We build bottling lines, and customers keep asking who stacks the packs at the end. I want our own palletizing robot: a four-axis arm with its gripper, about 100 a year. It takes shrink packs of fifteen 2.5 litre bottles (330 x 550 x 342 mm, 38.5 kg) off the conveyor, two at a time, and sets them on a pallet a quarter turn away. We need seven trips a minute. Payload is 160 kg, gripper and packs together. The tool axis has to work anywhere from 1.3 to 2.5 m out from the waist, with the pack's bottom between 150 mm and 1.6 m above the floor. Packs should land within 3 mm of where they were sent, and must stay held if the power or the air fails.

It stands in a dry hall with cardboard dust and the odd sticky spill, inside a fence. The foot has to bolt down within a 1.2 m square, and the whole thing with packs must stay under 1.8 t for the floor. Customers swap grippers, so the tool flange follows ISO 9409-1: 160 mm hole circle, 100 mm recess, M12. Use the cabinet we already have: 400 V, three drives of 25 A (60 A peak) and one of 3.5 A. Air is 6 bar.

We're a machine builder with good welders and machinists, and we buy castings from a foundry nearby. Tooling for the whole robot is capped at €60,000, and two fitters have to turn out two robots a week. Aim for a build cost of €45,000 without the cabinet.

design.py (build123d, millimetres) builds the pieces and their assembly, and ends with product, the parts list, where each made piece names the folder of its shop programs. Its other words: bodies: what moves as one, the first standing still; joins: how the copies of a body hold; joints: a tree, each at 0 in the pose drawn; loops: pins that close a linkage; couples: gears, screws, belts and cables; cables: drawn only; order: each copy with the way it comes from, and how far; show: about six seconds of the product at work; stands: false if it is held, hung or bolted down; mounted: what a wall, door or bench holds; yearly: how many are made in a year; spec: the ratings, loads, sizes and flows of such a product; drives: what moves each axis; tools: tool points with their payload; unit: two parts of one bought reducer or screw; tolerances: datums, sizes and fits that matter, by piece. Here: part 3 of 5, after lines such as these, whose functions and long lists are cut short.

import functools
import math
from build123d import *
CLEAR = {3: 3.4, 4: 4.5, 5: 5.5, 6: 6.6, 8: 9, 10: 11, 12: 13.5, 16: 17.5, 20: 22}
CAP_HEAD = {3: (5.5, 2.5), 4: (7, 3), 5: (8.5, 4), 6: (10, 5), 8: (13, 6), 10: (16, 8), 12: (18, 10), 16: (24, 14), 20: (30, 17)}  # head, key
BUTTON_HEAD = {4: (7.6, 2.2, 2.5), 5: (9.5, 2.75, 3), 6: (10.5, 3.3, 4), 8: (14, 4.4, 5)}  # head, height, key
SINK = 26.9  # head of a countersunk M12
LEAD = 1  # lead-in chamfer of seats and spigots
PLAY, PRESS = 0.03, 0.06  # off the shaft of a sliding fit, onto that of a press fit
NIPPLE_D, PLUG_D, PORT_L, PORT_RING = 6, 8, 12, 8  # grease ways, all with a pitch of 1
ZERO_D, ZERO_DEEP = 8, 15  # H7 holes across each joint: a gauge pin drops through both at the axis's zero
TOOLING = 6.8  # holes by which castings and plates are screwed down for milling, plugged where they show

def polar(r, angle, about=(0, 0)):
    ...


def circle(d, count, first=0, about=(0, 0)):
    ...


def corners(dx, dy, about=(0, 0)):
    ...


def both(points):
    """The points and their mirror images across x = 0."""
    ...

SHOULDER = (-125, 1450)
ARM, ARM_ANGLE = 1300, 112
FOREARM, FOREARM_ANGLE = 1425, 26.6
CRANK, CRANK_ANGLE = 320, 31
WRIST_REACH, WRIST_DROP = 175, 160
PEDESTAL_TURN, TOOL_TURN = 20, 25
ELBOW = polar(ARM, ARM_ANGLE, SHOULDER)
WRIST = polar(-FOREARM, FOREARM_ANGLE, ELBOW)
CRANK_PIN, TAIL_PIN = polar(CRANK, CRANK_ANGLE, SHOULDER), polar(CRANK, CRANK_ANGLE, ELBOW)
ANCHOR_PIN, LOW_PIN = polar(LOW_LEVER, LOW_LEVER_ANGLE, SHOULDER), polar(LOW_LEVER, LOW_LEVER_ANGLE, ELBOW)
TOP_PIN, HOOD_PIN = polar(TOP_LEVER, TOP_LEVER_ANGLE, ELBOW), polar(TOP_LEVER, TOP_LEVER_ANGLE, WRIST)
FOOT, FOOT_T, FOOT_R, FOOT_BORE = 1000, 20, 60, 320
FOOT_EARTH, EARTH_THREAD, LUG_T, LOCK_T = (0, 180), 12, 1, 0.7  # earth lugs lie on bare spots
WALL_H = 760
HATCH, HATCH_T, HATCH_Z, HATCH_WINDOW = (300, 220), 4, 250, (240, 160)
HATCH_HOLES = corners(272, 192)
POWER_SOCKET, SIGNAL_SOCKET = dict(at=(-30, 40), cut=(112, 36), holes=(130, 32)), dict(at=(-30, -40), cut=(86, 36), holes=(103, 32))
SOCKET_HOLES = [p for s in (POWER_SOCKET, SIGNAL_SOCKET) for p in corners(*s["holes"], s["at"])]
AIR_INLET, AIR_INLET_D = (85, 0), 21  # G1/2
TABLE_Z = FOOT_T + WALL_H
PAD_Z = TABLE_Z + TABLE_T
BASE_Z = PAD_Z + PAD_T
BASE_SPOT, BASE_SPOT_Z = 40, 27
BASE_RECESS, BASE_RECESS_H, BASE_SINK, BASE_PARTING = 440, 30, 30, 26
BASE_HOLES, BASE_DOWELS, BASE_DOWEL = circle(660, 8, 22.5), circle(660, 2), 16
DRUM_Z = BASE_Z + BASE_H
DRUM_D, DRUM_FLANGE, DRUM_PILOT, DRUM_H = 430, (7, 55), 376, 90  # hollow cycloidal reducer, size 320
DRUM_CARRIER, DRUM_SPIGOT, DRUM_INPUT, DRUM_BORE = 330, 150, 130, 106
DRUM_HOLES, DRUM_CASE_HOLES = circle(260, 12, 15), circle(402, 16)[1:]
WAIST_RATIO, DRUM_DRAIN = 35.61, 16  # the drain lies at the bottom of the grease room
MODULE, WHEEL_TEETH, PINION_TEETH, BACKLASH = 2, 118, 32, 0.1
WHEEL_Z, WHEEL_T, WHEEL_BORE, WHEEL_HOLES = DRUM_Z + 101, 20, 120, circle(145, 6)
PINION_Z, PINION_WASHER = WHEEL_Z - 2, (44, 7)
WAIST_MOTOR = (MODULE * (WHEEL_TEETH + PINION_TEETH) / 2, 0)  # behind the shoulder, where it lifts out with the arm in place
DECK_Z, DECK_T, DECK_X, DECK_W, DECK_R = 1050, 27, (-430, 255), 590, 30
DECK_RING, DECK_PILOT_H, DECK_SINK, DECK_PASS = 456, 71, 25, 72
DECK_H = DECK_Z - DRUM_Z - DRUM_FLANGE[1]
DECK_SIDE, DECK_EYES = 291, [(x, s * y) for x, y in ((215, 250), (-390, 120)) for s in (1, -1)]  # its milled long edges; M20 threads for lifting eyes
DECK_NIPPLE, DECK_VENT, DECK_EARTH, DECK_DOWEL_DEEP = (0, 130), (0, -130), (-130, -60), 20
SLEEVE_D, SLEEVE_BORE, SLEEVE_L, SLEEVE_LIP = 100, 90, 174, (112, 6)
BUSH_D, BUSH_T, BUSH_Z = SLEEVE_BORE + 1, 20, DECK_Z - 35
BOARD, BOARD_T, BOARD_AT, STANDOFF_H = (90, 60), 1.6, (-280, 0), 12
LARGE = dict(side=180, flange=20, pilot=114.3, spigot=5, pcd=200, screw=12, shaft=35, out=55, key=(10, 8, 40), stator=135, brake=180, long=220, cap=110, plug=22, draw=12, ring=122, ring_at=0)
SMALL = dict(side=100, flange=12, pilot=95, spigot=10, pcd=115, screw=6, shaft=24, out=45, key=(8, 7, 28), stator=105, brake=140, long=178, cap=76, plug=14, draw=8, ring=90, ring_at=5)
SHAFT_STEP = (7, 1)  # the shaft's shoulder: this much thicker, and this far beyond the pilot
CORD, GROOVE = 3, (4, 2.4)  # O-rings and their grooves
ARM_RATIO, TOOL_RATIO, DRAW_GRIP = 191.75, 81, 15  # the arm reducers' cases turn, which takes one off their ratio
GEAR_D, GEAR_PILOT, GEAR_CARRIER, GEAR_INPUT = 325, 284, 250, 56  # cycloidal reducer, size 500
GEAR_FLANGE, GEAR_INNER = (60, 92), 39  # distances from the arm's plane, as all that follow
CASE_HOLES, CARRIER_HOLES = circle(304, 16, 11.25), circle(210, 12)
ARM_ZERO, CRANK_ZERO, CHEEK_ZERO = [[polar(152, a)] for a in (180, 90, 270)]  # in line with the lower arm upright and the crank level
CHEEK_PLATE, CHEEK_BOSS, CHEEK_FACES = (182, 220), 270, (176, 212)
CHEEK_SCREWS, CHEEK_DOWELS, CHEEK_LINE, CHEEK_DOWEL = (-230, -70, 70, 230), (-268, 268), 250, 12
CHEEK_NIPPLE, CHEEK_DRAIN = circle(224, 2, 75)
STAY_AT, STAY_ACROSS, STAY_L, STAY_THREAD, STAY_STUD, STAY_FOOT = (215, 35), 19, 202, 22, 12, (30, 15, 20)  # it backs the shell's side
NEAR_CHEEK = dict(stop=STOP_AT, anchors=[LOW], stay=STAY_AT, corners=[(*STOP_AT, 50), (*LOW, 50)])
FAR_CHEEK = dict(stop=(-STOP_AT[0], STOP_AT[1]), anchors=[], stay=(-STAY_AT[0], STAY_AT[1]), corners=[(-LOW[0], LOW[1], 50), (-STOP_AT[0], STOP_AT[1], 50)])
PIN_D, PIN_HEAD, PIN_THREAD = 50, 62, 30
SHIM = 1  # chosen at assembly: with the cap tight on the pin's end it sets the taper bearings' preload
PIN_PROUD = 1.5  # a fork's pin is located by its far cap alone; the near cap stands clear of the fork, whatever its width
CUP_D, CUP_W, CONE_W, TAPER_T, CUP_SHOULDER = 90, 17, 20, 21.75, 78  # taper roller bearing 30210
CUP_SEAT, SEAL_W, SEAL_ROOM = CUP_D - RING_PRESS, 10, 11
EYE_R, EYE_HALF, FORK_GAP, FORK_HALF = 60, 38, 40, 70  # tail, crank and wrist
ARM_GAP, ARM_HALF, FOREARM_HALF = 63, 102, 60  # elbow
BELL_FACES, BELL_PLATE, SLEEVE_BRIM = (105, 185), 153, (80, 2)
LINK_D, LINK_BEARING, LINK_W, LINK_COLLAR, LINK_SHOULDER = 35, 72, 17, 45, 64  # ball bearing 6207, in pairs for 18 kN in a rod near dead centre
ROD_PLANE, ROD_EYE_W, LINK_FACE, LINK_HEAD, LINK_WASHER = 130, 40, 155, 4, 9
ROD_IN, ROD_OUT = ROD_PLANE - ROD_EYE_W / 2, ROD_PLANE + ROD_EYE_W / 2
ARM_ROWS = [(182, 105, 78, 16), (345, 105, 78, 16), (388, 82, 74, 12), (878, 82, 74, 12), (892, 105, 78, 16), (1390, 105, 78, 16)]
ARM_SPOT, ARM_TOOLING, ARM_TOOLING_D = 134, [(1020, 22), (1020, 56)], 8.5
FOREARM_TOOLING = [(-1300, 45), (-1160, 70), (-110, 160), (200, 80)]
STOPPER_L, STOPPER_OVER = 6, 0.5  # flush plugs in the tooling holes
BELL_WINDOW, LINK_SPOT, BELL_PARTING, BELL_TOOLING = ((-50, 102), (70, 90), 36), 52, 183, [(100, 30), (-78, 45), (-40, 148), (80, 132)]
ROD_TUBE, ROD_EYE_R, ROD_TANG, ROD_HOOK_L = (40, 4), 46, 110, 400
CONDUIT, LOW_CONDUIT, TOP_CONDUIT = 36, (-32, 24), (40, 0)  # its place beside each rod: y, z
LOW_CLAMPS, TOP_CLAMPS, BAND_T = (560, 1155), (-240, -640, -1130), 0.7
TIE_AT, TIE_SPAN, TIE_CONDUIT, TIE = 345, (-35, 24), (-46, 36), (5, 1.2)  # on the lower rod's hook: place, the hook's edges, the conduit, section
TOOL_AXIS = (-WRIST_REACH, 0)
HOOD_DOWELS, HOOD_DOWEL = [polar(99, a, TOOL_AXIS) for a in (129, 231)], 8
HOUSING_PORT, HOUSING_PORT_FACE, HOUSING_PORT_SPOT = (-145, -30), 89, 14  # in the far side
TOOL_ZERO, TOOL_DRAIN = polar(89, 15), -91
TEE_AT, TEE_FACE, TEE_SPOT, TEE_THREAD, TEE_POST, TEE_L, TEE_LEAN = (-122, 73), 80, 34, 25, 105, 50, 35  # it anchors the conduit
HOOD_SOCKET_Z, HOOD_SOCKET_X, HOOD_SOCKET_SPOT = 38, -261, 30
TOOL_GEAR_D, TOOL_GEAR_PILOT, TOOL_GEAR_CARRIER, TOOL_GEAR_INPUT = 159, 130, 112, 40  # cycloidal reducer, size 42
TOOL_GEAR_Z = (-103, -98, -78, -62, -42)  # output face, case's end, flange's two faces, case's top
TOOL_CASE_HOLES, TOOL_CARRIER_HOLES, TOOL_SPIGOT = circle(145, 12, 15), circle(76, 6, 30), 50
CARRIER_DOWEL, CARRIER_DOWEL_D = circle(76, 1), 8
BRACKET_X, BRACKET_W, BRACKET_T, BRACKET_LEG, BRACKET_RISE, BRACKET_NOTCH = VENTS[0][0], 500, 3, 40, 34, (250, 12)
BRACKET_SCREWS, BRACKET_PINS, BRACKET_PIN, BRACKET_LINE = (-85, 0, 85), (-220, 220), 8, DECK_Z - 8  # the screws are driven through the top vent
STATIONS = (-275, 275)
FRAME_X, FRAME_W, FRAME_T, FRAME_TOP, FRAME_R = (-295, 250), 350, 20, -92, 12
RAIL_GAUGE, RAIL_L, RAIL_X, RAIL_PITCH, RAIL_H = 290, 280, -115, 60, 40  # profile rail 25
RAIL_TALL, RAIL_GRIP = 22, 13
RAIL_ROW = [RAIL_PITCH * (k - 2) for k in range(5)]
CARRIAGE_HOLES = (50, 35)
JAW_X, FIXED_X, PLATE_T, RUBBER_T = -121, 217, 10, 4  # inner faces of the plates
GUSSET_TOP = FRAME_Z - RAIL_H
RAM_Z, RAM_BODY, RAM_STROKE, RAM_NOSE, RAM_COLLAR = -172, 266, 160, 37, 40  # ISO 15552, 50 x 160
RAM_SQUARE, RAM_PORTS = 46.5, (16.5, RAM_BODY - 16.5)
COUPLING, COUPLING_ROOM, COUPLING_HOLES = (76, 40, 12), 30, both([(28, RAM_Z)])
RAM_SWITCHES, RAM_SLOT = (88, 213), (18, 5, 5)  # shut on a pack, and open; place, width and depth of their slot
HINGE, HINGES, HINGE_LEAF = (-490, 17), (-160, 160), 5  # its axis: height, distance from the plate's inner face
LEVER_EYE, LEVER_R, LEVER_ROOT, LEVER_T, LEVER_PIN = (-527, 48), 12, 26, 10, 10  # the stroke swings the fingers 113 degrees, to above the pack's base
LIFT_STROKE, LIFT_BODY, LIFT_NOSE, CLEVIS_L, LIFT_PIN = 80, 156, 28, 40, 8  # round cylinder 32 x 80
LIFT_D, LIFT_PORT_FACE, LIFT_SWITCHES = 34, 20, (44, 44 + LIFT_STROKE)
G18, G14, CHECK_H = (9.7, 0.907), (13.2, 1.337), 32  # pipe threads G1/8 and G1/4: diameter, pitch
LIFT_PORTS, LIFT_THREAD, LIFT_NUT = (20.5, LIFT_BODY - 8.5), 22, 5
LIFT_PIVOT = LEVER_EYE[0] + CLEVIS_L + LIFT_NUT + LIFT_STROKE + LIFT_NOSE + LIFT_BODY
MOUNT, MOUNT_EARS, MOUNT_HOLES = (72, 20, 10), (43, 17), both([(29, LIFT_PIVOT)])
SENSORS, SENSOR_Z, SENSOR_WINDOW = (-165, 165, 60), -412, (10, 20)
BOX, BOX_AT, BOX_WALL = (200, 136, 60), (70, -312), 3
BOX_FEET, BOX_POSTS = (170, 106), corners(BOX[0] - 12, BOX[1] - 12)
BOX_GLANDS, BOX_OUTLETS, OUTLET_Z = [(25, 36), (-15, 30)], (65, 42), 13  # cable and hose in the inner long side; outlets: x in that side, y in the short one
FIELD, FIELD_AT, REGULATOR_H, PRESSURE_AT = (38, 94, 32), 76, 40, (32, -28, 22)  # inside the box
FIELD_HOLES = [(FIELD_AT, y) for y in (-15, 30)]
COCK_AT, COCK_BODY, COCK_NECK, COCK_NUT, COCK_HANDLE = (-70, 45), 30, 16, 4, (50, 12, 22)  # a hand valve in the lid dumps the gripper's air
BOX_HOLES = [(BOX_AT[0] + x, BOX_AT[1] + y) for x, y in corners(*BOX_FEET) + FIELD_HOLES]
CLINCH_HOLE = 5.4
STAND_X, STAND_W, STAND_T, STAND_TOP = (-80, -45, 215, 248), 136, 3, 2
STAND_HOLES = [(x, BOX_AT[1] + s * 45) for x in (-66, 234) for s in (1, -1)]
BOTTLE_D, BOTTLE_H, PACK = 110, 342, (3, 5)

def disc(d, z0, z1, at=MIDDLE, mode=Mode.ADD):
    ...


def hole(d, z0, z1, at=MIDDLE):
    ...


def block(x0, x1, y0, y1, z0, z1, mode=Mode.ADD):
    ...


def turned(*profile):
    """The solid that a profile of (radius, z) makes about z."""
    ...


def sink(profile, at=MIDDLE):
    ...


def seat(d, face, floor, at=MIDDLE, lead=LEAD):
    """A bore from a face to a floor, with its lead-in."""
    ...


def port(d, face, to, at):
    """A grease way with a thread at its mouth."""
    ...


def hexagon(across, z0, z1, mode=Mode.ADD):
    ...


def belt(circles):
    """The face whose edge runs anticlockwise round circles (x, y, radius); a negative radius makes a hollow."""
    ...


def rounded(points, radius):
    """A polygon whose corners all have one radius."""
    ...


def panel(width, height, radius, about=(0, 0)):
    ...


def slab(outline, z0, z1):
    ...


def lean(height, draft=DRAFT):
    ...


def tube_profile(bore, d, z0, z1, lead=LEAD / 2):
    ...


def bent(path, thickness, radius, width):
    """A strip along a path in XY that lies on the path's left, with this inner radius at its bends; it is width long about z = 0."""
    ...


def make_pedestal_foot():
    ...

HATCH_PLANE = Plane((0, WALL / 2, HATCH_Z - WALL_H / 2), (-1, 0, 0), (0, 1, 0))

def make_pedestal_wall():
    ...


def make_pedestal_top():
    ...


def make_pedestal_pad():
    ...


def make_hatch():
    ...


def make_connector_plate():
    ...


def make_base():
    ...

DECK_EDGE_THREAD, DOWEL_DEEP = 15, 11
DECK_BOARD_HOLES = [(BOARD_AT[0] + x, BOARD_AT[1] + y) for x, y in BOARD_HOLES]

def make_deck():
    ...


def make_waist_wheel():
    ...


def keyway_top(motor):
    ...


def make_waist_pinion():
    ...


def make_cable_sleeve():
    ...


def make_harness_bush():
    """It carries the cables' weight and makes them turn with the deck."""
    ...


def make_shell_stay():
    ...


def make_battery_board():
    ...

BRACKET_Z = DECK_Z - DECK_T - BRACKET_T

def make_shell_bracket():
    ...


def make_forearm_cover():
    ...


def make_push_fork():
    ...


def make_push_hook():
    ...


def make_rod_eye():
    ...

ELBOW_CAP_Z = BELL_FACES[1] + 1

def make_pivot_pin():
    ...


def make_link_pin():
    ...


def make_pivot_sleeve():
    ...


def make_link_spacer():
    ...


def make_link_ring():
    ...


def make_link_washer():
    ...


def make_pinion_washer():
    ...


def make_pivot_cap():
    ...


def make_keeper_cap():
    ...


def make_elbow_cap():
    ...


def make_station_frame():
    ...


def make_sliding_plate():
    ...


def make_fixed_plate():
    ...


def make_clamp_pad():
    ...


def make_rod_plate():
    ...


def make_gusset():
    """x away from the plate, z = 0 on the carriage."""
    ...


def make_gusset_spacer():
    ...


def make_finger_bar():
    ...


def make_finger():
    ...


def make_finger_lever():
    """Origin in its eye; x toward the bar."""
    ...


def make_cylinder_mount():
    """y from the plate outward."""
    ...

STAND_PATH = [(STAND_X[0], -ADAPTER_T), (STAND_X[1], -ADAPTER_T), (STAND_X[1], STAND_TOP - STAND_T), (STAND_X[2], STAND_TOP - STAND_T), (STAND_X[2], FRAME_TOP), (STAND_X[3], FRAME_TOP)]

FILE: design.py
def make_valve_stand():
    with BuildPart() as stand:
        add(Plane.XZ.offset(-BOX_AT[1]) * bent(STAND_PATH, STAND_T, STAND_T, STAND_W))
        hole(CLEAR[4], FRAME_TOP, STAND_TOP, STAND_HOLES)
        hole(CLINCH_HOLE, FRAME_TOP, STAND_TOP, BOX_HOLES)
    return stand.part


# ================================================================ bought parts
@functools.cache
def make_cap_screw(d, length):
    head, key = CAP_HEAD[d]
    with BuildPart() as screw:
        add(turned((0, -length), (d / 2 - 0.5, -length), (d / 2, 0.5 - length), (d / 2, 0), (head / 2, 0), (head / 2, 0.9 * d), (head / 2 - 0.1 * d, d), (0, d)))
        hexagon(key, 0.45 * d, d, Mode.SUBTRACT)
    return screw.part


@functools.cache
def make_button_screw(d, length):
    head, high, key = BUTTON_HEAD[d]
    with BuildPart() as screw:
        add(turned((0, -length), (d / 2 - 0.5, -length), (d / 2, 0.5 - length), (d / 2, 0), (head / 2, 0), (head / 2, 0.2 * high), (0.42 * head, 0.65 * high), (0.28 * head, high), (0, high)))
        hexagon(key, 0.3 * high, high, Mode.SUBTRACT)
    return screw.part


@functools.cache
def make_sunk_screw(length):
    with BuildPart() as screw:
        add(turned((0, -length), (5, -length), (6, 1 - length), (6, 6 - SINK / 2), (SINK / 2, 0), (0, 0)))
        hexagon(8, -5, 0, Mode.SUBTRACT)
    return screw.part


def make_set_screw():
    with BuildPart() as screw:
        add(make_stud(8, 20))
        hexagon(4, -5, 0, Mode.SUBTRACT)
    return screw.part


def make_nut(d, across, high):
    with BuildPart() as nut:
        hexagon(across, 0, high)
        hole(d, 0, high)
    return nut.part


def make_clinch_nut():
    return turned((2, -0.9), (CLINCH_HOLE / 2, -0.9), (CLINCH_HOLE / 2, 0), (3.95, 0), (3.95, 2), (2, 2))


def make_stud(d, length):
    return turned((0, 0), (d / 2, 0), (d / 2, 0.6 - length), (d / 2 - 0.6, -length), (0, -length))


def make_shoulder_screw():
    """The end of its shoulder is on z = 0."""
    r, long = (LIFT_PIN - PLAY) / 2, sum(MOUNT_EARS) / 2
    with BuildPart() as screw:
        add(turned((0, -11), (2.4, -11), (3, -10.4), (3, -2.6), (2.3, -2.6), (2.3, 0), (r, 0), (r, long), (6.5, long), (6.5, long + 5), (6, long + 5.5), (0, long + 5.5)))
        hexagon(4, long + 2.2, long + 5.5, Mode.SUBTRACT)
    return screw.part


def make_screw_plug():
    with BuildPart() as plug:
        disc(PLUG_D, -8, 0)
        hexagon(4, -4, 0, Mode.SUBTRACT)
    return plug.part


def make_stopper(d, length):
    """A rubber plug for a hole of this size; its flat end is on z = 0."""
    r = (d + STOPPER_OVER) / 2
    return turned((0, 0), (r, 0), (r, 1 - length), (r - 0.5, -length), (0.7 * r, -length), (0.7 * r, -length / 4), (0, -length / 4))


def make_shim():
    with BuildPart() as shim:
        disc(PIN_HEAD - 0.1, 0, SHIM)
        hole(PIN_D + 0.1, 0, SHIM)
    return shim.part


def make_stay_foot():
    d, high, stud = STAY_FOOT
    return turned((0, -stud), (4, -stud), (4, 0), (d / 2, 0), (d / 2, 2), (0.42 * d, high - 2), (0.35 * d, high), (0, high))


def make_earth_lug():
    """Its wire leaves toward +x."""
    with BuildPart() as lug:
        disc(12, 0, LUG_T)
        block(0, 13, -2.4, 2.4, 0, LUG_T)
        hole(6.4, 0, LUG_T)
        with Locations(Plane.YZ):
            disc(5.6, 12.2, 26.5, [(0, 2.8)])
            hole(3.6, 12.2, 26.5, [(0, 2.8)])
    return lug.part


def make_lock_washer():
    with BuildPart() as washer:  # pressed flat, without its teeth
        disc(11, 0, LOCK_T)
        hole(6.4, 0, LOCK_T)
    return washer.part


def make_dowel(d, length):
    return turned((0, 0), (0.4 * d, 0), (d / 2, 0.1 * d), (d / 2, length - 0.1 * d), (0.4 * d, length), (0, length))


def make_o_ring(bore):
    with BuildPart() as ring:
        Torus((bore + CORD) / 2, CORD / 2)
    return ring.part


def groove(bore, face, way):
    sink([(bore / 2 - 0.5, face), (bore / 2 - 0.5 + GROOVE[0], face), (bore / 2 - 0.5 + GROOVE[0], face + way * GROOVE[1]), (bore / 2 - 0.5, face + way * GROOVE[1])])


def make_lip_seal(bore, d, width):
    r = bore / 2
    return turned((d / 2, 0), (d / 2, width), (r + 0.5, width), (r + 0.5, width - 2), (r, 2.5), (r + 1, 1), (r + 2.5, 1), (r + 2.5, width - 2), (d / 2 - 2, width - 2), (d / 2 - 2, 0))


def make_taper_cup():
    return turned((36.7, 0), (CUP_D / 2 - 1.5, 0), (CUP_D / 2, 1.5), (CUP_D / 2, CUP_W), (41.6, CUP_W))


def make_taper_cone():
    """With its rollers and cage as one ring."""
    return turned((PIN_D / 2, TAPER_T - CONE_W), (29.5, TAPER_T - CONE_W), (29.5, 4.3), (37.2, 1.9), (41.4, 16.5), (34.5, 18.5), (34.5, TAPER_T), (PIN_D / 2 + 1.5, TAPER_T), (PIN_D / 2, TAPER_T - 1.5))


def ball_track(r):
    """Where the balls run in the inner ring's groove"""
    return [(r, LINK_W / 2 + 4), (r - 2, LINK_W / 2), (r, LINK_W / 2 - 4)]


def make_ball_outer():
    """With its balls and seals."""
    r = LINK_BEARING / 2
    return turned((23.5, 0.3), (31, 0.3), (31, 0), (r - 1, 0), (r, 1), (r, LINK_W - 1), (r - 1, LINK_W), (31, LINK_W), (31, LINK_W - 0.3), (23.5, LINK_W - 0.3), *ball_track(23.5))


def make_ball_inner():
    return turned((LINK_D / 2 + 1, 0), (23.4, 0), *ball_track(23.4)[::-1], (23.4, LINK_W), (LINK_D / 2 + 1, LINK_W), (LINK_D / 2, LINK_W - 1), (LINK_D / 2, 1))


def motor_socket(side, z, d, out):
    with Locations(Plane.XZ):
        disc(d, 6 - side / 2, -side / 2 - out, [(0, z)])


def spigot(d, face, to):
    """A pilot with its lead-in, for a bore of this size."""
    r = (d - PLAY) / 2
    add(turned((0, face), (r, face), (r, to - math.copysign(LEAD, to - face)), (r - LEAD, to), (0, to)))


def make_motor_case(m):
    """Flange face on z = 0, shaft toward +z, sockets toward +y."""
    with BuildPart() as case:
        add(slab(panel(m["side"], m["side"], m["side"] / 10), -m["flange"], 0))
        with BuildSketch(Plane.XY.offset(-m["stator"])):
            RegularPolygon(m["side"] / 2 - 2, 8, major_radius=False, rotation=22.5)
        extrude(amount=m["stator"] - m["flange"])
        spigot(m["pilot"], 0, m["spigot"])
        motor_socket(m["side"], 28 - m["stator"], m["side"] / 5, m["plug"])
        hole(0.55 * m["side"] + 1, -m["flange"], 14 - m["stator"])
        hole(m["shaft"] + 0.2, m["spigot"], -m["stator"])
        hole(m["shaft"] + SHAFT_STEP[0] + 0.2, m["spigot"], -m["flange"])
        hole(CLEAR[m["screw"]], 0, -m["flange"], circle(m["pcd"], 4, 45))
        if m["ring_at"]:  # its O-ring lies round the pilot
            r, low, high = m["pilot"] / 2, m["ring_at"] - GROOVE[0] / 2, m["ring_at"] + GROOVE[0] / 2
            sink([(r - GROOVE[1], low), (r, low), (r, high), (r - GROOVE[1], high)])
        else:
            groove(m["ring"], 0, -1)
    return case.part


def make_key(m):
    """In the motor's coordinates."""
    wide, high, long = m["key"]
    with BuildPart() as key:
        with BuildSketch(Plane.YZ.offset(m["shaft"] / 2 + 3 - high)):
            with Locations((0, m["out"] - 3 - long / 2)):
                SlotOverall(long, wide, rotation=90)
        extrude(amount=high)
    return key.part


def make_motor_rotor(m):
    with BuildPart() as rotor:
        disc(m["shaft"], -m["brake"] - 15, m["out"])
        chamfer(rotor.edges().filter_by(GeomType.CIRCLE), LEAD)
        disc(m["shaft"] + SHAFT_STEP[0], -m["flange"] - 1, m["spigot"] + SHAFT_STEP[1])
        disc(0.55 * m["side"], -m["flange"] - 1, 15 - m["stator"])  # magnets
        disc(0.6 * m["side"], -m["stator"] - 6, -m["stator"] - 12)  # brake disc
        disc(0.6 * m["cap"], -m["brake"] - 8, -m["brake"] - 10)  # code disc
        add(make_key(m), mode=Mode.SUBTRACT)
        hole(m["draw"], m["out"], m["out"] - 2 * m["draw"])
    return rotor.part


def make_motor_brake(m):
    with BuildPart() as brake:
        disc(m["side"] - 8, -m["stator"], -m["brake"])
        hole(0.6 * m["side"] + 2, -m["stator"] - 5.8, -m["stator"] - 12.2)
        hole(m["shaft"] + 2, -m["stator"], -m["brake"])
    return brake.part


def make_motor_encoder(m):
    with BuildPart() as encoder:
        disc(m["cap"], -m["brake"], -m["long"])
        fillet(encoder.edges().group_by(Axis.Z)[0], 6)
        motor_socket(m["cap"], -(m["brake"] + m["long"]) / 2, 18, m["plug"])
        hole(m["cap"] - 14, -m["brake"], -m["brake"] - 20)
    return encoder.part


PLUG_Y, PLUG_Z, PLUG_RISE = SMALL["side"] / 2 + SMALL["plug"], 28 - SMALL["stator"], (21, 45)


def make_motor_plug():
    """An angled plug for the tool motor; it screws on along -z, and its cable leaves toward +x."""
    with BuildPart() as plug:
        disc(26, -10, 6)
        disc(22, 6, PLUG_RISE[0] + 11)
        with Locations(Plane.YZ):
            disc(20, 0, PLUG_RISE[1], [(0, PLUG_RISE[0])])
        hole(SMALL["side"] / 5, -10, 0)
    return plug.part


def make_input_gear(m, d, length):
    """The reducer's input, in the motor's coordinates."""
    with BuildPart() as gear:
        disc(d, m["spigot"] + 5, length)
        seat(m["shaft"], m["spigot"] + 5, m["out"])
        block(0, keyway_top(m), -m["key"][0] / 2, m["key"][0] / 2, 0, m["out"], Mode.SUBTRACT)
        hole(CLEAR[m["draw"]], 0, length)
        hole(CAP_HEAD[m["draw"]][0] + 2, m["out"] + DRAW_GRIP, length)
    return gear.part


def make_arm_carrier():
    face = CHEEK_FACES[0]
    with BuildPart() as carrier:
        disc(GEAR_CARRIER, GEAR_INNER + 6, face)
        disc(GEAR_CARRIER + 16, *GEAR_FLANGE)  # between its two main bearings
        spigot(LARGE["pilot"], face, face + 6)
        hole(GEAR_INPUT + 2, GEAR_INNER, face + 6)
        hole(16, face, face - 30, CARRIER_HOLES)
        hole(5, face, face - 30, [CHEEK_NIPPLE, CHEEK_DRAIN])
        groove(LARGE["ring"], face, -1)
    return carrier.part


def make_arm_case():
    with BuildPart() as case:
        add(turned(*tube_profile(GEAR_CARRIER + 1, GEAR_PILOT - PLAY, GEAR_INNER, CHEEK_FACES[0] - 8, LEAD)))
        disc(GEAR_CARRIER + 10, GEAR_INNER, GEAR_INNER + 5)  # end cover
        disc(GEAR_D, *GEAR_FLANGE)
        hole(GEAR_CARRIER + 17, GEAR_FLANGE[0] - 0.1, GEAR_FLANGE[1] + 0.1)
        hole(CLEAR[12], *GEAR_FLANGE, CASE_HOLES)
        hole(CLEAR[ZERO_D], *GEAR_FLANGE, ARM_ZERO + CRANK_ZERO)
    return case.part


def make_waist_carrier():
    with BuildPart() as carrier:
        disc(DRUM_CARRIER, 0, DRUM_H)
        disc(DRUM_CARRIER + 16, 25, 65)  # between its two main bearings
        spigot(DRUM_SPIGOT, 0, -8)
        hole(DRUM_BORE, -8, DRUM_H)
        hole(DRUM_INPUT + 0.4, 14.9, DRUM_H)
        hole(DRUM_INPUT + 20.4, 14.9, 35.1)
        seat(SLEEVE_D + 20, -8, 4)
        hole(16, 0, 30, DRUM_HOLES)
    return carrier.part


def make_waist_case():
    with BuildPart() as case:
        disc(DRUM_D, *DRUM_FLANGE)
        add(turned(*tube_profile(DRUM_CARRIER, DRUM_PILOT - PLAY, DRUM_FLANGE[1] - 5, DRUM_H - 5, LEAD)))
        hole(DRUM_CARRIER + 1, 0, DRUM_H)
        hole(DRUM_CARRIER + 17, 24.9, 65.1)
        hole(12, DRUM_FLANGE[1], DRUM_FLANGE[1] - 26, DRUM_CASE_HOLES)
        groove(DRUM_PILOT + 4, DRUM_FLANGE[1], -1)
        with Locations(Plane.XZ):
            port(PLUG_D, -DRUM_D / 2, 0, (0, DRUM_DRAIN))
    return case.part


def make_waist_input():
    face = WHEEL_Z - DRUM_Z
    with BuildPart() as sleeve:
        disc(DRUM_INPUT, 15, face)
        disc(DRUM_INPUT + 20, 15, 35)  # centre gear
        disc(165, DRUM_H + 1, face)
        add(turned(*tube_profile(DRUM_BORE, WHEEL_BORE - PLAY, face - 2, face + 10, LEAD)))
        hole(DRUM_BORE, 0, face + 10)
        hole(8, DRUM_H + 1, face, WHEEL_HOLES)
    return sleeve.part


def make_tool_carrier():
    with BuildPart() as carrier:
        disc(TOOL_GEAR_CARRIER, TOOL_GEAR_Z[0], TOOL_GEAR_Z[4] + 2)
        disc(TOOL_GEAR_CARRIER + 8, *TOOL_GEAR_Z[2:4])  # between its two main bearings
        hole(TOOL_GEAR_INPUT + 2, TOOL_GEAR_Z[0] + 15, 0)
        seat(TOOL_SPIGOT, TOOL_GEAR_Z[0], TOOL_GEAR_Z[0] + 6)
        hole(10, TOOL_GEAR_Z[0], TOOL_GEAR_Z[0] + 18, TOOL_CARRIER_HOLES)
        hole(CARRIER_DOWEL_D, TOOL_GEAR_Z[0], TOOL_GEAR_Z[0] + DOWEL_DEEP, CARRIER_DOWEL)
    return carrier.part


def make_tool_case():
    with BuildPart() as case:
        add(turned(*tube_profile(TOOL_GEAR_CARRIER + 1, TOOL_GEAR_PILOT - PLAY, TOOL_GEAR_Z[1], TOOL_GEAR_Z[4], LEAD)))
        disc(TOOL_GEAR_D, *TOOL_GEAR_Z[2:4])
        hole(TOOL_GEAR_CARRIER + 9, TOOL_GEAR_Z[2] - 0.1, TOOL_GEAR_Z[3] + 0.1)
        hole(CLEAR[6], *TOOL_GEAR_Z[2:4], TOOL_CASE_HOLES)
        groove(TOOL_GEAR_PILOT, TOOL_GEAR_Z[3], -1)
        with Locations(Plane.XZ):
            port(PLUG_D, -TOOL_GEAR_PILOT / 2, 0, (0, TOOL_DRAIN))
    return case.part


def make_grease_nipple():
    with BuildPart() as nipple:
        add(turned((0, -5.5), (3, -5.5), (3, 0), (2.4, 3), (2.4, 6), (3.25, 8), (2.2, 10.5), (0, 10.5)))
        hexagon(7, 0, 3)
    return nipple.part


def make_standoff():
    with BuildPart() as post:
        hexagon(5.5, 0, STANDOFF_H)
        disc(3, -6, 0)
        hole(3, STANDOFF_H, STANDOFF_H - 7)
    return post.part


def make_base_socket(size):
    (long, wide), mouth = size["cut"], size["cut"][0] / 2 - 2
    with BuildPart() as socket:
        add(slab(panel(size["holes"][0] + 10, 44, 4), 0, 5))
        add(slab(panel(long + 6, 42, 5), 5, 28))
        add(slab(panel(long - 2, wide - 2, 2), -25, 0))
        add(slab(rounded([(-mouth, -17), (mouth, -17), (mouth, 17), (8 - mouth, 17), (-mouth, 9)], 2), 12, 28), mode=Mode.SUBTRACT)  # keyed mouth
        hole(CLEAR[4], 0, 5, corners(*size["holes"]))
    return socket.part


def make_air_inlet():
    with BuildPart() as inlet:
        disc(AIR_INLET_D, -22, 28)
        hexagon(27, 0, 8)
        hole(10, -22, 28)
    return inlet.part


def make_hood_socket():
    """An angled socket; its thread points to -z and its mouth to +y."""
    with BuildPart() as socket:
        disc(20, -10, 0)
        disc(27, 0, 32)
        with Locations(Plane.XZ):
            disc(26, 0, -36, [(0, 18)])
        hole(12, -10, 18)
    return socket.part


def make_conduit_clamp():
    """The rod lies at the origin and the conduit beside it on +x."""
    apart = math.hypot(*TOP_CONDUIT)
    with BuildPart() as clamp:
        disc(ROD_TUBE[0] + 2 * BAND_T, -6, 6)
        disc(2 * apart - ROD_TUBE[0] - BAND_T, -6, 6, [(apart, 0)])
        block(apart, apart + CONDUIT / 2 + 12, -BAND_T / 2, BAND_T / 2, -6, 6)
        hole(ROD_TUBE[0], -6, 6)
        hole(2 * apart - ROD_TUBE[0] - 3 * BAND_T, -6, 6, [(apart, 0)])
    return clamp.part


def make_cable_tie():
    """Round the rod's hook and the conduit beside it."""
    (back, front), (wide, thick), half = TIE_SPAN, TIE, ROD_EYE_W / 2 - 1
    loop_round = [(back, -half, 1), (front, -half, 1), (front, half, 1), (*TIE_CONDUIT, CONDUIT / 2)]
    with BuildPart() as tie:
        add(slab(belt([(x, y, r + thick) for x, y, r in loop_round]), -wide / 2, wide / 2))
        disc(8, -4, 4, [polar(CONDUIT / 2 + 4, 120, TIE_CONDUIT)])  # its head
        add(slab(belt(loop_round), -wide, wide), mode=Mode.SUBTRACT)
    return tie.part

TEE_FOOT = TEE_POST - 25


def make_conduit_post():
    with BuildPart() as post:
        disc(TEE_THREAD, -14, 0)
        disc(30, 0, TEE_FOOT)
        hole(20, -14, TEE_FOOT)
        hole(TEE_THREAD, TEE_FOOT - 14, TEE_FOOT)
    return post.part


def make_conduit_tee():
    """The conduit lies along x; the leads leave through the hollow post."""
    with BuildPart() as tee:
        disc(TEE_THREAD - 0.2, TEE_FOOT - 12, TEE_FOOT)
        disc(30, TEE_FOOT, TEE_POST)
        with Locations(Plane.YZ):
            disc(CONDUIT + 6, -TEE_L / 2, TEE_L / 2, [(0, TEE_POST)])
            hole(CONDUIT, -TEE_L / 2, TEE_L / 2, [(0, TEE_POST)])
        hole(20, TEE_FOOT - 12, TEE_POST)
    return tee.part


def rail_section(length, play):
    w, n, h = 11.5 + play, 8.5 + play, RAIL_TALL
    side = [(w, -play), (w, h * 0.45), (n, h * 0.58), (n, h * 0.68), (w, h * 0.8), (w, h + play)]
    with BuildPart() as bar:
        with BuildSketch(Plane.YZ):
            Polygon(*side, *[(-y, z) for y, z in side[::-1]], align=None)
        extrude(amount=length / 2, both=True)
    return bar.part


def make_guide_rail():
    holes = [(x, 0) for x in RAIL_ROW]
    with BuildPart() as rail:
        add(rail_section(RAIL_L, 0))
        hole(7, 0, RAIL_TALL, holes)
        hole(11, RAIL_GRIP, RAIL_TALL, holes)
    return rail.part


def make_guide_carriage():
    with BuildPart() as carriage:
        block(-39.3, 39.3, -24, 24, 5.5, RAIL_H)
        block(-52.3, 52.3, -23.3, 23.3, 5.5, RAIL_H - 1.3)  # end caps and seals
        add(rail_section(110, 0.05), mode=Mode.SUBTRACT)
        hole(6, RAIL_H - 8, RAIL_H, corners(*CARRIAGE_HOLES))
    return carriage.part


def make_ram_body():
    """Rear face on z = 0, rod toward +z, ports toward +y."""
    with BuildPart() as body:
        add([slab(panel(65, 65, 6.5), z, z + 33) for z in (0, RAM_BODY - 33)])
        add(slab(panel(62, 62, 8), 33, RAM_BODY - 33))
        disc(RAM_COLLAR, -4, RAM_BODY + 27)
        hole(50, 33, RAM_BODY - 33)
        hole(20.2, 33, RAM_BODY + 27)
        for z in (0, RAM_BODY - 16):
            hole(8, z, z + 16, corners(RAM_SQUARE, RAM_SQUARE))
        with Locations(Plane.XZ):
            disc(16, -30, -48, [(0, RAM_PORTS[0])])  # push-in tee
            hole(G14[0], -32.5, -22, [(0, RAM_PORTS[1])])
        block(RAM_SLOT[0] - RAM_SLOT[1] / 2, RAM_SLOT[0] + RAM_SLOT[1] / 2, 31 - RAM_SLOT[2], 31, 33, RAM_BODY - 33, Mode.SUBTRACT)
    return body.part


def make_ram_rod():
    with BuildPart() as rod:
        disc(49.8, 33.1, RAM_BODY - 33.1 - RAM_STROKE)
        disc(20, 33.1, RAM_BODY + RAM_NOSE)
        disc(16, RAM_BODY + RAM_NOSE, RAM_BODY + RAM_NOSE + 32)
    return rod.part


def make_coupling():
    """Its bush floats in its flange, so that the jaw puts no side load on the piston rod; drawn as one"""
    top = 2 * PLATE_T + COUPLING[2]
    with BuildPart() as coupling:
        disc(COUPLING_ROOM - 4, 0, 2 * PLATE_T)
        add(slab(panel(*COUPLING[:2], 6), 2 * PLATE_T, top))
        hexagon(24, top, top + 10)
        hole(16, 0, top + 4)
        hole(CLEAR[6], 0, top, [(x, 0) for x, _ in COUPLING_HOLES])
    return coupling.part


def make_check_valve(thread):
    """It screws into a cylinder's port along -z; the tube enters on top and the pilot's tube on +x."""
    with BuildPart() as valve:
        disc(thread[0], -7, 0)
        hexagon(round(thread[0]) + 4, 0, 8)
        disc(round(thread[0]) + 4, 8, CHECK_H)
        with Locations(Plane.YZ):
            disc(9, 0, 20, [(0, CHECK_H / 2)])
    return valve.part


def make_slot_switch():
    with BuildPart() as switch:
        Box(RAM_SLOT[1], RAM_SLOT[2], 30)
    return switch.part


def make_switch_band():
    strap = [(0, 0, LIFT_D / 2), (-LIFT_D / 2 - 7, 2, 2), (-LIFT_D / 2 - 7, -2, 2)]
    with BuildPart() as band:  # without its screw
        add(slab(belt([(x, y, r + BAND_T) for x, y, r in strap]), -4, 4))
        add(slab(belt(strap), -4, 4), mode=Mode.SUBTRACT)
    return band.part


def make_band_switch():
    with BuildPart() as switch:
        add(slab(panel(10, 8, 2, (-LIFT_D / 2 - 4, 0)), -12, 12))
        hole(LIFT_D, -12, 12)
    return switch.part


def make_pressure_switch():
    with BuildPart() as switch:
        disc(G18[0], -7, 0)
        hexagon(22, 0, 10)
        disc(22, 10, 40)
    return switch.part


def make_lift_body():
    """Rear pivot along x at the origin, rod toward +z, ports toward +y."""
    with BuildPart() as body:
        disc(LIFT_D, 12, LIFT_BODY)
        for z in (12, LIFT_BODY - 17):
            disc(LIFT_D + 4, z, z + 17)
        disc(26, LIFT_BODY, LIFT_BODY + 22)
        block(-8, 8, -12, 12, 0, 12)
        with Locations(Plane.YZ):
            disc(24, -8, 8)
            hole(LIFT_PIN + 0.05, -8, 8)
        with Locations(Plane.XZ):
            disc(15, -12, -LIFT_PORT_FACE, [(0, z) for z in LIFT_PORTS])
            disc(12, -12, -LIFT_PORT_FACE - 12, [(0, LIFT_PORTS[1])])  # push-in tee
            hole(G18[0], -LIFT_PORT_FACE, 8 - LIFT_PORT_FACE, [(0, LIFT_PORTS[0])])
        hole(32, 29, LIFT_BODY - 17)
        hole(12.2, 29, LIFT_BODY + 22)
    return body.part


def make_lift_rod():
    with BuildPart() as rod:
        disc(12, 29.1, LIFT_BODY + LIFT_NOSE)
        disc(31.8, 29.1, LIFT_BODY - 17.1 - LIFT_STROKE)
        disc(10, 29.1, LIFT_BODY + LIFT_NOSE + LIFT_THREAD)
    return rod.part


def make_clevis():
    """ISO 8140, with its pin along x at the origin."""
    with BuildPart() as clevis:
        block(-10, 10, -10, 10, -24, 12)
        disc(18, -CLEVIS_L, -24)
        block(-LEVER_T / 2 - 0.1, LEVER_T / 2 + 0.1, -10, 10, -20, 12, Mode.SUBTRACT)
        hole(10, -CLEVIS_L, -20)
        with Locations(Plane.YZ):
            hole(LEVER_PIN, -10, 10)
    return clevis.part


def make_clevis_pin():
    """In the clevis's coordinates."""
    with BuildPart() as pin_and_clip:  # the clip's end snaps round the clevis's shank
        with Locations(Plane.YZ):
            disc(LEVER_PIN, -11, 10)
            disc(14, 10, 11.5)
        block(10, 10.6, -5, 5, 6 - CLEVIS_L, 0)
    return pin_and_clip.part


def hinge_leaf(way, knuckles, pinned):
    """The pin lies along x; the leaf's back is on the plate."""
    back = PLATE_T - HINGE[1]
    with BuildPart() as leaf:
        block(-20, 20, way * 7.5, way * 33, back, back + HINGE_LEAF)
        for x0, x1 in knuckles:
            block(x0, x1, 0, way * 7.5, back + 0.5, back + HINGE_LEAF)
            with Locations(Plane.YZ):
                disc(13, x0, x1)
        with Locations(Plane.YZ):
            disc(6 if pinned else 6.06, -20, 20, mode=Mode.ADD if pinned else Mode.SUBTRACT)
        hole(CLEAR[5], back, 0, both([(11, way * 24)]))
    return leaf.part


def make_fixed_leaf():
    return hinge_leaf(1, [(-20, -9), (9, 20)], True)


def make_moving_leaf():
    return hinge_leaf(-1, [(-8.9, 8.9)], False)


def make_sensor():
    with BuildPart() as sensor:
        add(slab(panel(30, 26, 2), 0, 18))
        disc(7, -3, 0)
        hole(CLEAR[3], 0, 18, both([(11, 0)]))
    return sensor.part


def make_valve_box():
    with BuildPart() as box:
        add(slab(panel(*BOX[:2], 6), 0, BOX[2] - BOX_WALL))
        add(slab(panel(BOX[0] - 2 * BOX_WALL, BOX[1] - 2 * BOX_WALL, 3), BOX_WALL, BOX[2]), mode=Mode.SUBTRACT)
        disc(11, BOX_WALL, BOX[2] - BOX_WALL, BOX_POSTS)
        hole(4, BOX[2] - 15, BOX[2], BOX_POSTS)
        hole(CLEAR[4], 0, BOX_WALL, corners(*BOX_FEET) + FIELD_HOLES)
        block(-14, 54, BOX_WALL - BOX[1] / 2, PRESSURE_AT[1], BOX_WALL, REGULATOR_H)  # air regulator
        with Locations(Plane.XZ):
            hole(G18[0], -PRESSURE_AT[1], 8 - PRESSURE_AT[1], [PRESSURE_AT[::2]])
            disc(24, -BOX[1] / 2, -BOX[1] / 2 - 10, BOX_GLANDS)
            hole(16.5, BOX_WALL - BOX[1] / 2, -BOX[1] / 2 - 10, BOX_GLANDS)
            disc(30, BOX[1] / 2, BOX[1] / 2 + 6, [(6, BOX[2] / 2)])  # pressure gauge
        for plane, half, at in ((Plane.XZ, BOX[1] / 2, BOX_OUTLETS[0]), (Plane.YZ, BOX[0] / 2, BOX_OUTLETS[1])):
            with Locations(plane):
                disc(12, -half, -half - 8, [(at, OUTLET_Z)])  # glands
                hole(6.5, BOX_WALL - half, -half - 8, [(at, OUTLET_Z)])
    return box.part


def make_field_module():
    with BuildPart() as module:
        add(slab(panel(*FIELD[:2], 2, (FIELD_AT, 0)), BOX_WALL, BOX_WALL + FIELD[2]))
        hole(CLEAR[4], 0, BOX[2], FIELD_HOLES)
    return module.part


def make_valve_lid():
    with BuildPart() as lid:
        add(slab(panel(*BOX[:2], 6), BOX[2] - BOX_WALL, BOX[2]))
        hole(CLEAR[4], 0, BOX[2], BOX_POSTS)
        hole(COCK_NECK + 0.5, 0, BOX[2], [COCK_AT])
    return lid.part


def make_air_cock():
    """The lid's top is on z = 0."""
    with BuildPart() as cock:
        add(slab(panel(COCK_BODY, COCK_BODY, 3), -BOX_WALL - COCK_BODY, -BOX_WALL))
        disc(COCK_NECK, -BOX_WALL, 10)
        block(-3, 3, -3, 3, 10, 22)
    return cock.part


def make_cock_handle():
    long, wide, high = COCK_HANDLE
    with BuildPart() as handle:
        disc(22, 11, 24)
        add(slab(panel(long, wide, 5), 16, 11 + high))
        block(-3, 3, -3, 3, 11, 22, Mode.SUBTRACT)
    return handle.part


def make_valve():
    with BuildPart() as valve:
        add(slab(panel(44, 76, 3), 0, 45))
        block(-18, 18, -70, 70, 8, 41)  # coils
        hole(CLEAR[4], 0, 45, [(0, 30), (0, -30)])
    return valve.part


def make_pack():
    r = BOTTLE_D / 2
    with BuildPart() as bottle:
        with BuildSketch(Plane.XZ):
            with BuildLine():
                Polyline((0, BOTTLE_H), (15, BOTTLE_H), (15, BOTTLE_H - 32))
                Spline((15, BOTTLE_H - 32), (r - 0.1, BOTTLE_H - 125), tangents=[(1, -0.9), (0, -1)])
                Polyline((r - 0.1, BOTTLE_H - 125), (r - 0.1, 22), (r - 8, 0), (0, 0), (0, BOTTLE_H))
            make_face()
        revolve(axis=Axis.Z)
    with BuildPart() as pack:
        with GridLocations(BOTTLE_D, BOTTLE_D, *PACK):
            add(bottle.part)
        add(slab(panel(BOTTLE_D * PACK[0], BOTTLE_D * PACK[1] - 2, r - 1), 110, 200))  # shrink band
    return pack.part


# ================================================================ places
def link(at, angle=0):
    """The frame of a link in the arm's plane: z toward the near side."""
    return Plane.XZ.location * Pos(*at) * Rot(0, 0, angle)


def at_each(frame, points, z, part, flip=False):
    return [frame * Pos(x, y, z) * Rot(180 * flip, 0, 0) * part for x, y in points]


def pairs(frame, low, high, inset):
    """Two places on a pivot's axis that face outward, so far inside these faces."""
    return [frame * Pos(0, 0, high - inset), frame * Pos(0, 0, low + inset) * FLIP]


FLIP = Rot(180, 0, 0)
GROUND = Rot(0, 0, PEDESTAL_TURN)
WALLS = [GROUND * Rot(0, 0, a) * Pos(0, 0, FOOT_T + WALL_H / 2) for a in (0, 180)]
HATCHES = [wall * HATCH_PLANE.location for wall in WALLS]
DECK, WHEEL_TURN = Pos(0, 0, DECK_Z), Rot(0, 0, 180 / WHEEL_TEETH)
CHEEKS = [link(SHOULDER), Pos(SHOULDER[0], 0, 0) * Rot(0, 0, 180) * link((0, SHOULDER[1]))]
LOWER, FORE, PUSH = link(SHOULDER, ARM_ANGLE), link(ELBOW, FOREARM_ANGLE), link(CRANK_PIN, ARM_ANGLE)
HUBS = [LOWER, link(SHOULDER, CRANK_ANGLE) * FLIP]
PINION = Pos(*WAIST_MOTOR, PINION_Z) * Rot(0, 0, 180)
MOTORS = [DECK * Pos(*WAIST_MOTOR) * Rot(0, 0, 180) * FLIP, *(cheek * Pos(0, 0, CHEEK_FACES[1]) * FLIP for cheek in CHEEKS)]
LOW_ROD, TOP_ROD = link(ANCHOR_PIN, ARM_ANGLE), link(TOP_PIN, FOREARM_ANGLE)
FORKS = [link(CRANK_PIN), link(TAIL_PIN), link(WRIST)]
PIVOTS = [(link(ELBOW), -FOREARM_HALF, FOREARM_HALF), (link(ELBOW), *BELL_FACES), *((fork, -EYE_HALF, EYE_HALF) for fork in FORKS)]
EYES = [link(at) for at in (ANCHOR_PIN, LOW_PIN, TOP_PIN, HOOD_PIN)]
HAND = Pos(WRIST[0], 0, WRIST[1])
SPINDLE = HAND * Pos(*TOOL_AXIS)
TOOL = SPINDLE * Pos(0, 0, -WRIST_DROP) * Rot(0, 0, TOOL_TURN)
TOOL_MOTOR = SPINDLE * Rot(0, 0, 180) * FLIP
HOOD_SOCKET = HAND * Plane((HOOD_SOCKET_X, 0, HOOD_SOCKET_Z), (0, -1, 0), (-1, 0, 0)).location
BAYS = [TOOL * Pos(0, y, 0) for y in STATIONS]
JAWS = [bay * Plane((JAW_X, 0, 0), (0, -1, 0), (-1, 0, 0)).location for bay in BAYS]
BACKS = [bay * Plane((FIXED_X, 0, 0), (0, 1, 0), (1, 0, 0)).location for bay in BAYS]
GUSSETS = [bay * Pos(x, s * RAIL_GAUGE / 2, GUSSET_TOP) * Rot(0, 0, turn) for x, turn in ((JAW_X, 0), (FIXED_X, 180)) for bay in BAYS for s in (1, -1)]
RAMS = [back * Pos(0, RAM_Z, 0) * Rot(0, 180, 0) * Rot(0, 0, 90) for back in BACKS]
LIFTS = [jaw * Pos(0, LIFT_PIVOT, LEVER_EYE[1]) * Rot(90, 0, 0) for jaw in JAWS]
VALVE_BOX = TOOL * Pos(*BOX_AT, STAND_TOP)
COCK = VALVE_BOX * Pos(*COCK_AT, BOX[2])
STAYS = [cheek * Pos(*hand["stay"], CHEEK_PLATE[1]) for cheek, hand in zip(CHEEKS, (NEAR_CHEEK, FAR_CHEEK))]
EARTHS = [GROUND * Pos(*FOOT_EARTH, FOOT_T) * Rot(0, 0, 180), DECK * Pos(*DECK_EARTH)]
PLUGS = [DECK * Pos(*DECK_VENT), *(cheek * Pos(*CHEEK_DRAIN, CHEEK_FACES[1]) for cheek in CHEEKS), link((WRIST[0] - WRIST_REACH, WRIST[1] + TOOL_DRAIN)) * Pos(0, 0, -TOOL_GEAR_PILOT / 2) * FLIP,
         link((0, DRUM_Z + DRUM_DRAIN)) * Pos(0, 0, -DRUM_D / 2) * FLIP]
NIPPLES = [DECK * Pos(*DECK_NIPPLE), *(cheek * Pos(*CHEEK_NIPPLE, CHEEK_FACES[1]) for cheek in CHEEKS), link(WRIST) * Pos(*HOUSING_PORT, -HOUSING_PORT_FACE) * FLIP]
KEEPERS = [frame * Pos(0, 0, -FORK_HALF) * FLIP for frame in (PUSH, PUSH * Pos(ARM, 0), link(WRIST))]
TEE = link(WRIST) * Pos(*TEE_AT, TEE_FACE) * Rot(0, 0, TEE_LEAN - 90)
MOTOR_PLUG = TOOL_MOTOR * Plane((0, PLUG_Y, PLUG_Z), (0, 0, -1), (0, 1, 0)).location
RAM_CHECKS = [place * Plane((0, 32.5, RAM_PORTS[1]), (0, 0, -1), (0, 1, 0)).location for place in RAMS]
LIFT_CHECKS = [place * Plane((0, LIFT_PORT_FACE, LIFT_PORTS[0]), (0, 0, 1), (0, 1, 0)).location for place in LIFTS]
PRESSURE = VALVE_BOX * Plane(PRESSURE_AT, (1, 0, 0), (0, 1, 0)).location
DECK_EDGES = [Plane((BRACKET_X, s * DECK_SIDE, BRACKET_LINE), (1, 0, 0), (0, s, 0)).location for s in (-1, 1)]
SHIMS = [link(ELBOW) * Pos(0, 0, FOREARM_HALF - SEAL_ROOM), link(ELBOW) * Pos(0, 0, ELBOW_CAP_Z - SHIM), *(fork * Pos(0, 0, FORK_HALF + PIN_PROUD - SHIM) for fork in FORKS)]
ARM_STOPPERS = [place for x, y in ARM_TOOLING for place in pairs(LOWER * Pos(x, y), -ARM_ROWS[-1][1], ARM_ROWS[-1][1], lean(y))]
STOPPERS = [place for at, half in zip(FOREARM_TOOLING, (EYE_HALF, FOREARM_HALF, FOREARM_HALF, EYE_HALF)) for place in pairs(FORE * Pos(*at), -half, half, 0)]
STOPPERS += [link(ELBOW) * Pos(*at, BELL_PARTING) for at in BELL_TOOLING]
CLEVISES = [place * Pos(0, 0, LIFT_PIVOT - LEVER_EYE[0]) for place in LIFTS]
BRACKET_PLACES = [Plane((BRACKET_X, 0, BRACKET_Z), (0, s, 0), (s, 0, 0)).location for s in (-1, 1)]

if __name__ == "__main__":
    screw, button = make_cap_screw, make_button_screw
    wall, fork, hook, eye, cover, bracket = make_pedestal_wall(), make_push_fork(), make_push_hook(), make_rod_eye(), make_forearm_cover(), make_shell_bracket()
    standoff, nipple, ring, clamp = make_standoff(), make_grease_nipple(), make_o_ring(LARGE["ring"]), make_conduit_clamp()
    case, rotor, brake, encoder, key = [make(LARGE) for make in (make_motor_case, make_motor_rotor, make_motor_brake, make_motor_encoder, make_key)]
    carrier, drum, gear = make_arm_carrier(), make_arm_case(), make_input_gear(LARGE, GEAR_INPUT, CHEEK_FACES[1] - GEAR_INNER - 6)
    cup, cone, seal, outer, inner = make_taper_cup(), make_taper_cone(), make_lip_seal(PIN_HEAD, CUP_D, SEAL_W), make_ball_outer(), make_ball_inner()
    pivot_pin, sleeve, cap, elbow_cap, link_pin, spacer, collar, washer = make_pivot_pin(), make_pivot_sleeve(), make_pivot_cap(), make_elbow_cap(), make_link_pin(), make_link_spacer(), make_link_ring(), make_link_washer()
    frame, rail, carriage, gusset, packer, sliding, fixed, pad = make_station_frame(), make_guide_rail(), make_guide_carriage(), make_gusset(), make_gusset_spacer(), make_sliding_plate(), make_fixed_plate(), make_clamp_pad()
    ram, ram_rod, rod_plate, lift, lift_rod, clevis, mount = make_ram_body(), make_ram_rod(), make_rod_plate(), make_lift_body(), make_lift_rod(), make_clevis(), make_cylinder_mount()
    leaf, flap, bar, finger, lever, sensor, valve, pack = make_fixed_leaf(), make_moving_leaf(), make_finger_bar(), make_finger(), make_finger_lever(), make_sensor(), make_valve(), make_pack()
    base_dowel, dowel, hood_dowel, coupling, lock_nut, clinch = make_dowel(BASE_DOWEL, 50), make_dowel(CHEEK_DOWEL, 50), make_dowel(HOOD_DOWEL, 20), make_coupling(), make_nut(10, 16, LIFT_NUT), make_clinch_nut()
    lift_pin, lever_pin, shim, plug, port_ring, lug, lock_washer = make_shoulder_screw(), make_clevis_pin(), make_shim(), make_screw_plug(), make_o_ring(PORT_RING), make_earth_lug(), make_lock_washer()
    stay, stay_stud, stay_foot, stopper, arm_stopper = make_shell_stay(), make_stud(8, 30), make_stay_foot(), make_stopper(TOOLING, STOPPER_L), make_stopper(ARM_TOOLING_D, STOPPER_L)
    keeper, ram_check, lift_check, slot_switch, band_switch, switch_band = make_keeper_cap(), make_check_valve(G14), make_check_valve(G18), make_slot_switch(), make_band_switch(), make_switch_band()
    caps = [place * Pos(0, 0, FORK_HALF + PIN_PROUD) for place in FORKS] + [place * Pos(0, 0, BELL_FACES[1]) for place in EYES[1:3]]
    elbow_caps = pairs(link(ELBOW), -ARM_HALF, ELBOW_CAP_Z, 0)
    washers = [EYES[0] * Pos(0, 0, BELL_FACES[1]), EYES[3] * Pos(0, 0, ROD_OUT)]
    eyes = [(JAWS[0], x) for x in SENSORS] + [(JAWS[1], x) for x in SENSORS[:2]]
    assembly = Compound(children=[
        GROUND * make_pedestal_foot(),  # Pedestal foot-1
        *[place * wall for place in WALLS],  # Pedestal wall
        GROUND * Pos(0, 0, TABLE_Z) * make_pedestal_top(),  # Pedestal top-1
        GROUND * Pos(0, 0, PAD_Z) * make_pedestal_pad(),  # Pedestal pad-1
        HATCHES[0] * make_connector_plate(),  # Connector plate-1
        HATCHES[1] * make_hatch(),  # Hatch-1
        *[s for place in HATCHES for s in at_each(place, HATCH_HOLES, HATCH_T, button(6, 12))],  # Hatch screw
        HATCHES[0] * Pos(*POWER_SOCKET["at"], HATCH_T) * make_base_socket(POWER_SOCKET),  # Base socket-1
        HATCHES[0] * Pos(*SIGNAL_SOCKET["at"], HATCH_T) * make_base_socket(SIGNAL_SOCKET),  # Signal socket-1
        *at_each(HATCHES[0], SOCKET_HOLES, HATCH_T + 5, screw(4, 10)),  # Socket screw
        HATCHES[0] * Pos(*AIR_INLET, HATCH_T) * make_air_inlet(),  # Air inlet-1
        HATCHES[0] * Pos(*AIR_INLET, -6) * make_nut(AIR_INLET_D, 27, 6),  # Inlet nut-1
        GROUND * Pos(0, 0, BASE_Z) * make_base(),  # Base-1
        *at_each(GROUND, BASE_HOLES, BASE_Z + BASE_SPOT_Z, screw(20, 50)),  # Base screw
        *at_each(GROUND, BASE_DOWELS, PAD_Z, base_dowel),  # Base dowel
        GROUND * Pos(0, 0, DRUM_Z) * make_waist_carrier(),  # Waist carrier-1
        Pos(0, 0, DRUM_Z) * make_waist_case(),  # Waist case-1
        Pos(0, 0, DRUM_Z) * WHEEL_TURN * make_waist_input(),  # Waist input-1
        *at_each(GROUND, DRUM_HOLES, BASE_Z + BASE_RECESS_H, screw(16, 60), True),  # Waist screw
        Pos(0, 0, DRUM_Z + 4) * FLIP * make_lip_seal(SLEEVE_D, SLEEVE_D + 20, 12),  # Sleeve seal-1
        Pos(0, 0, DECK_Z - DECK_H - GROOVE[1] / 2) * make_o_ring(DRUM_PILOT + 4),  # Deck ring-1
        Pos(0, 0, WHEEL_Z) * WHEEL_TURN * make_waist_wheel(),  # Waist wheel-1
        *at_each(WHEEL_TURN, WHEEL_HOLES, WHEEL_Z + WHEEL_T, screw(8, 30)),  # Wheel screw
        PINION * make_waist_pinion(),  # Waist pinion-1
        PINION * FLIP * make_pinion_washer(),  # Pinion washer-1
        PINION * Pos(0, 0, -PINION_WASHER[1]) * FLIP * make_sunk_screw(35),  # Shaft screw-1
        DECK * make_deck(),  # Deck-1
        *at_each(DECK, DRUM_CASE_HOLES, -DECK_SINK, screw(12, 100)),  # Deck screw
        DECK * make_cable_sleeve(),  # Cable sleeve-1
        Pos(0, 0, BUSH_Z) * make_harness_bush(),  # Harness bush-1
        *[place * lug for place in EARTHS],  # Earth lug
        *[place * Pos(0, 0, LUG_T) * lock_washer for place in EARTHS],  # Lock washer
        *[place * Pos(0, 0, LUG_T + LOCK_T) * screw(6, 10) for place in EARTHS],  # Earth screw
        *[place * plug for place in PLUGS],  # Screw plug
        *[place * nipple for place in NIPPLES],  # Grease nipple
        *at_each(DECK, DECK_BOARD_HOLES, 0, standoff),  # Standoff
        DECK * Pos(*BOARD_AT, STANDOFF_H) * make_battery_board(),  # Battery board-1
        *at_each(DECK, DECK_BOARD_HOLES, STANDOFF_H + BOARD_T, screw(3, 6)),  # Board screw
        *[place * case for place in MOTORS],  # Motor case
        *[place * rotor for place in MOTORS],  # Motor rotor
        *[place * brake for place in MOTORS],  # Motor brake
        *[place * encoder for place in MOTORS],  # Motor encoder
        *[place * key for place in MOTORS],  # Motor key
        *[place * Pos(0, 0, -GROOVE[1] / 2) * ring for place in MOTORS],  # Motor ring
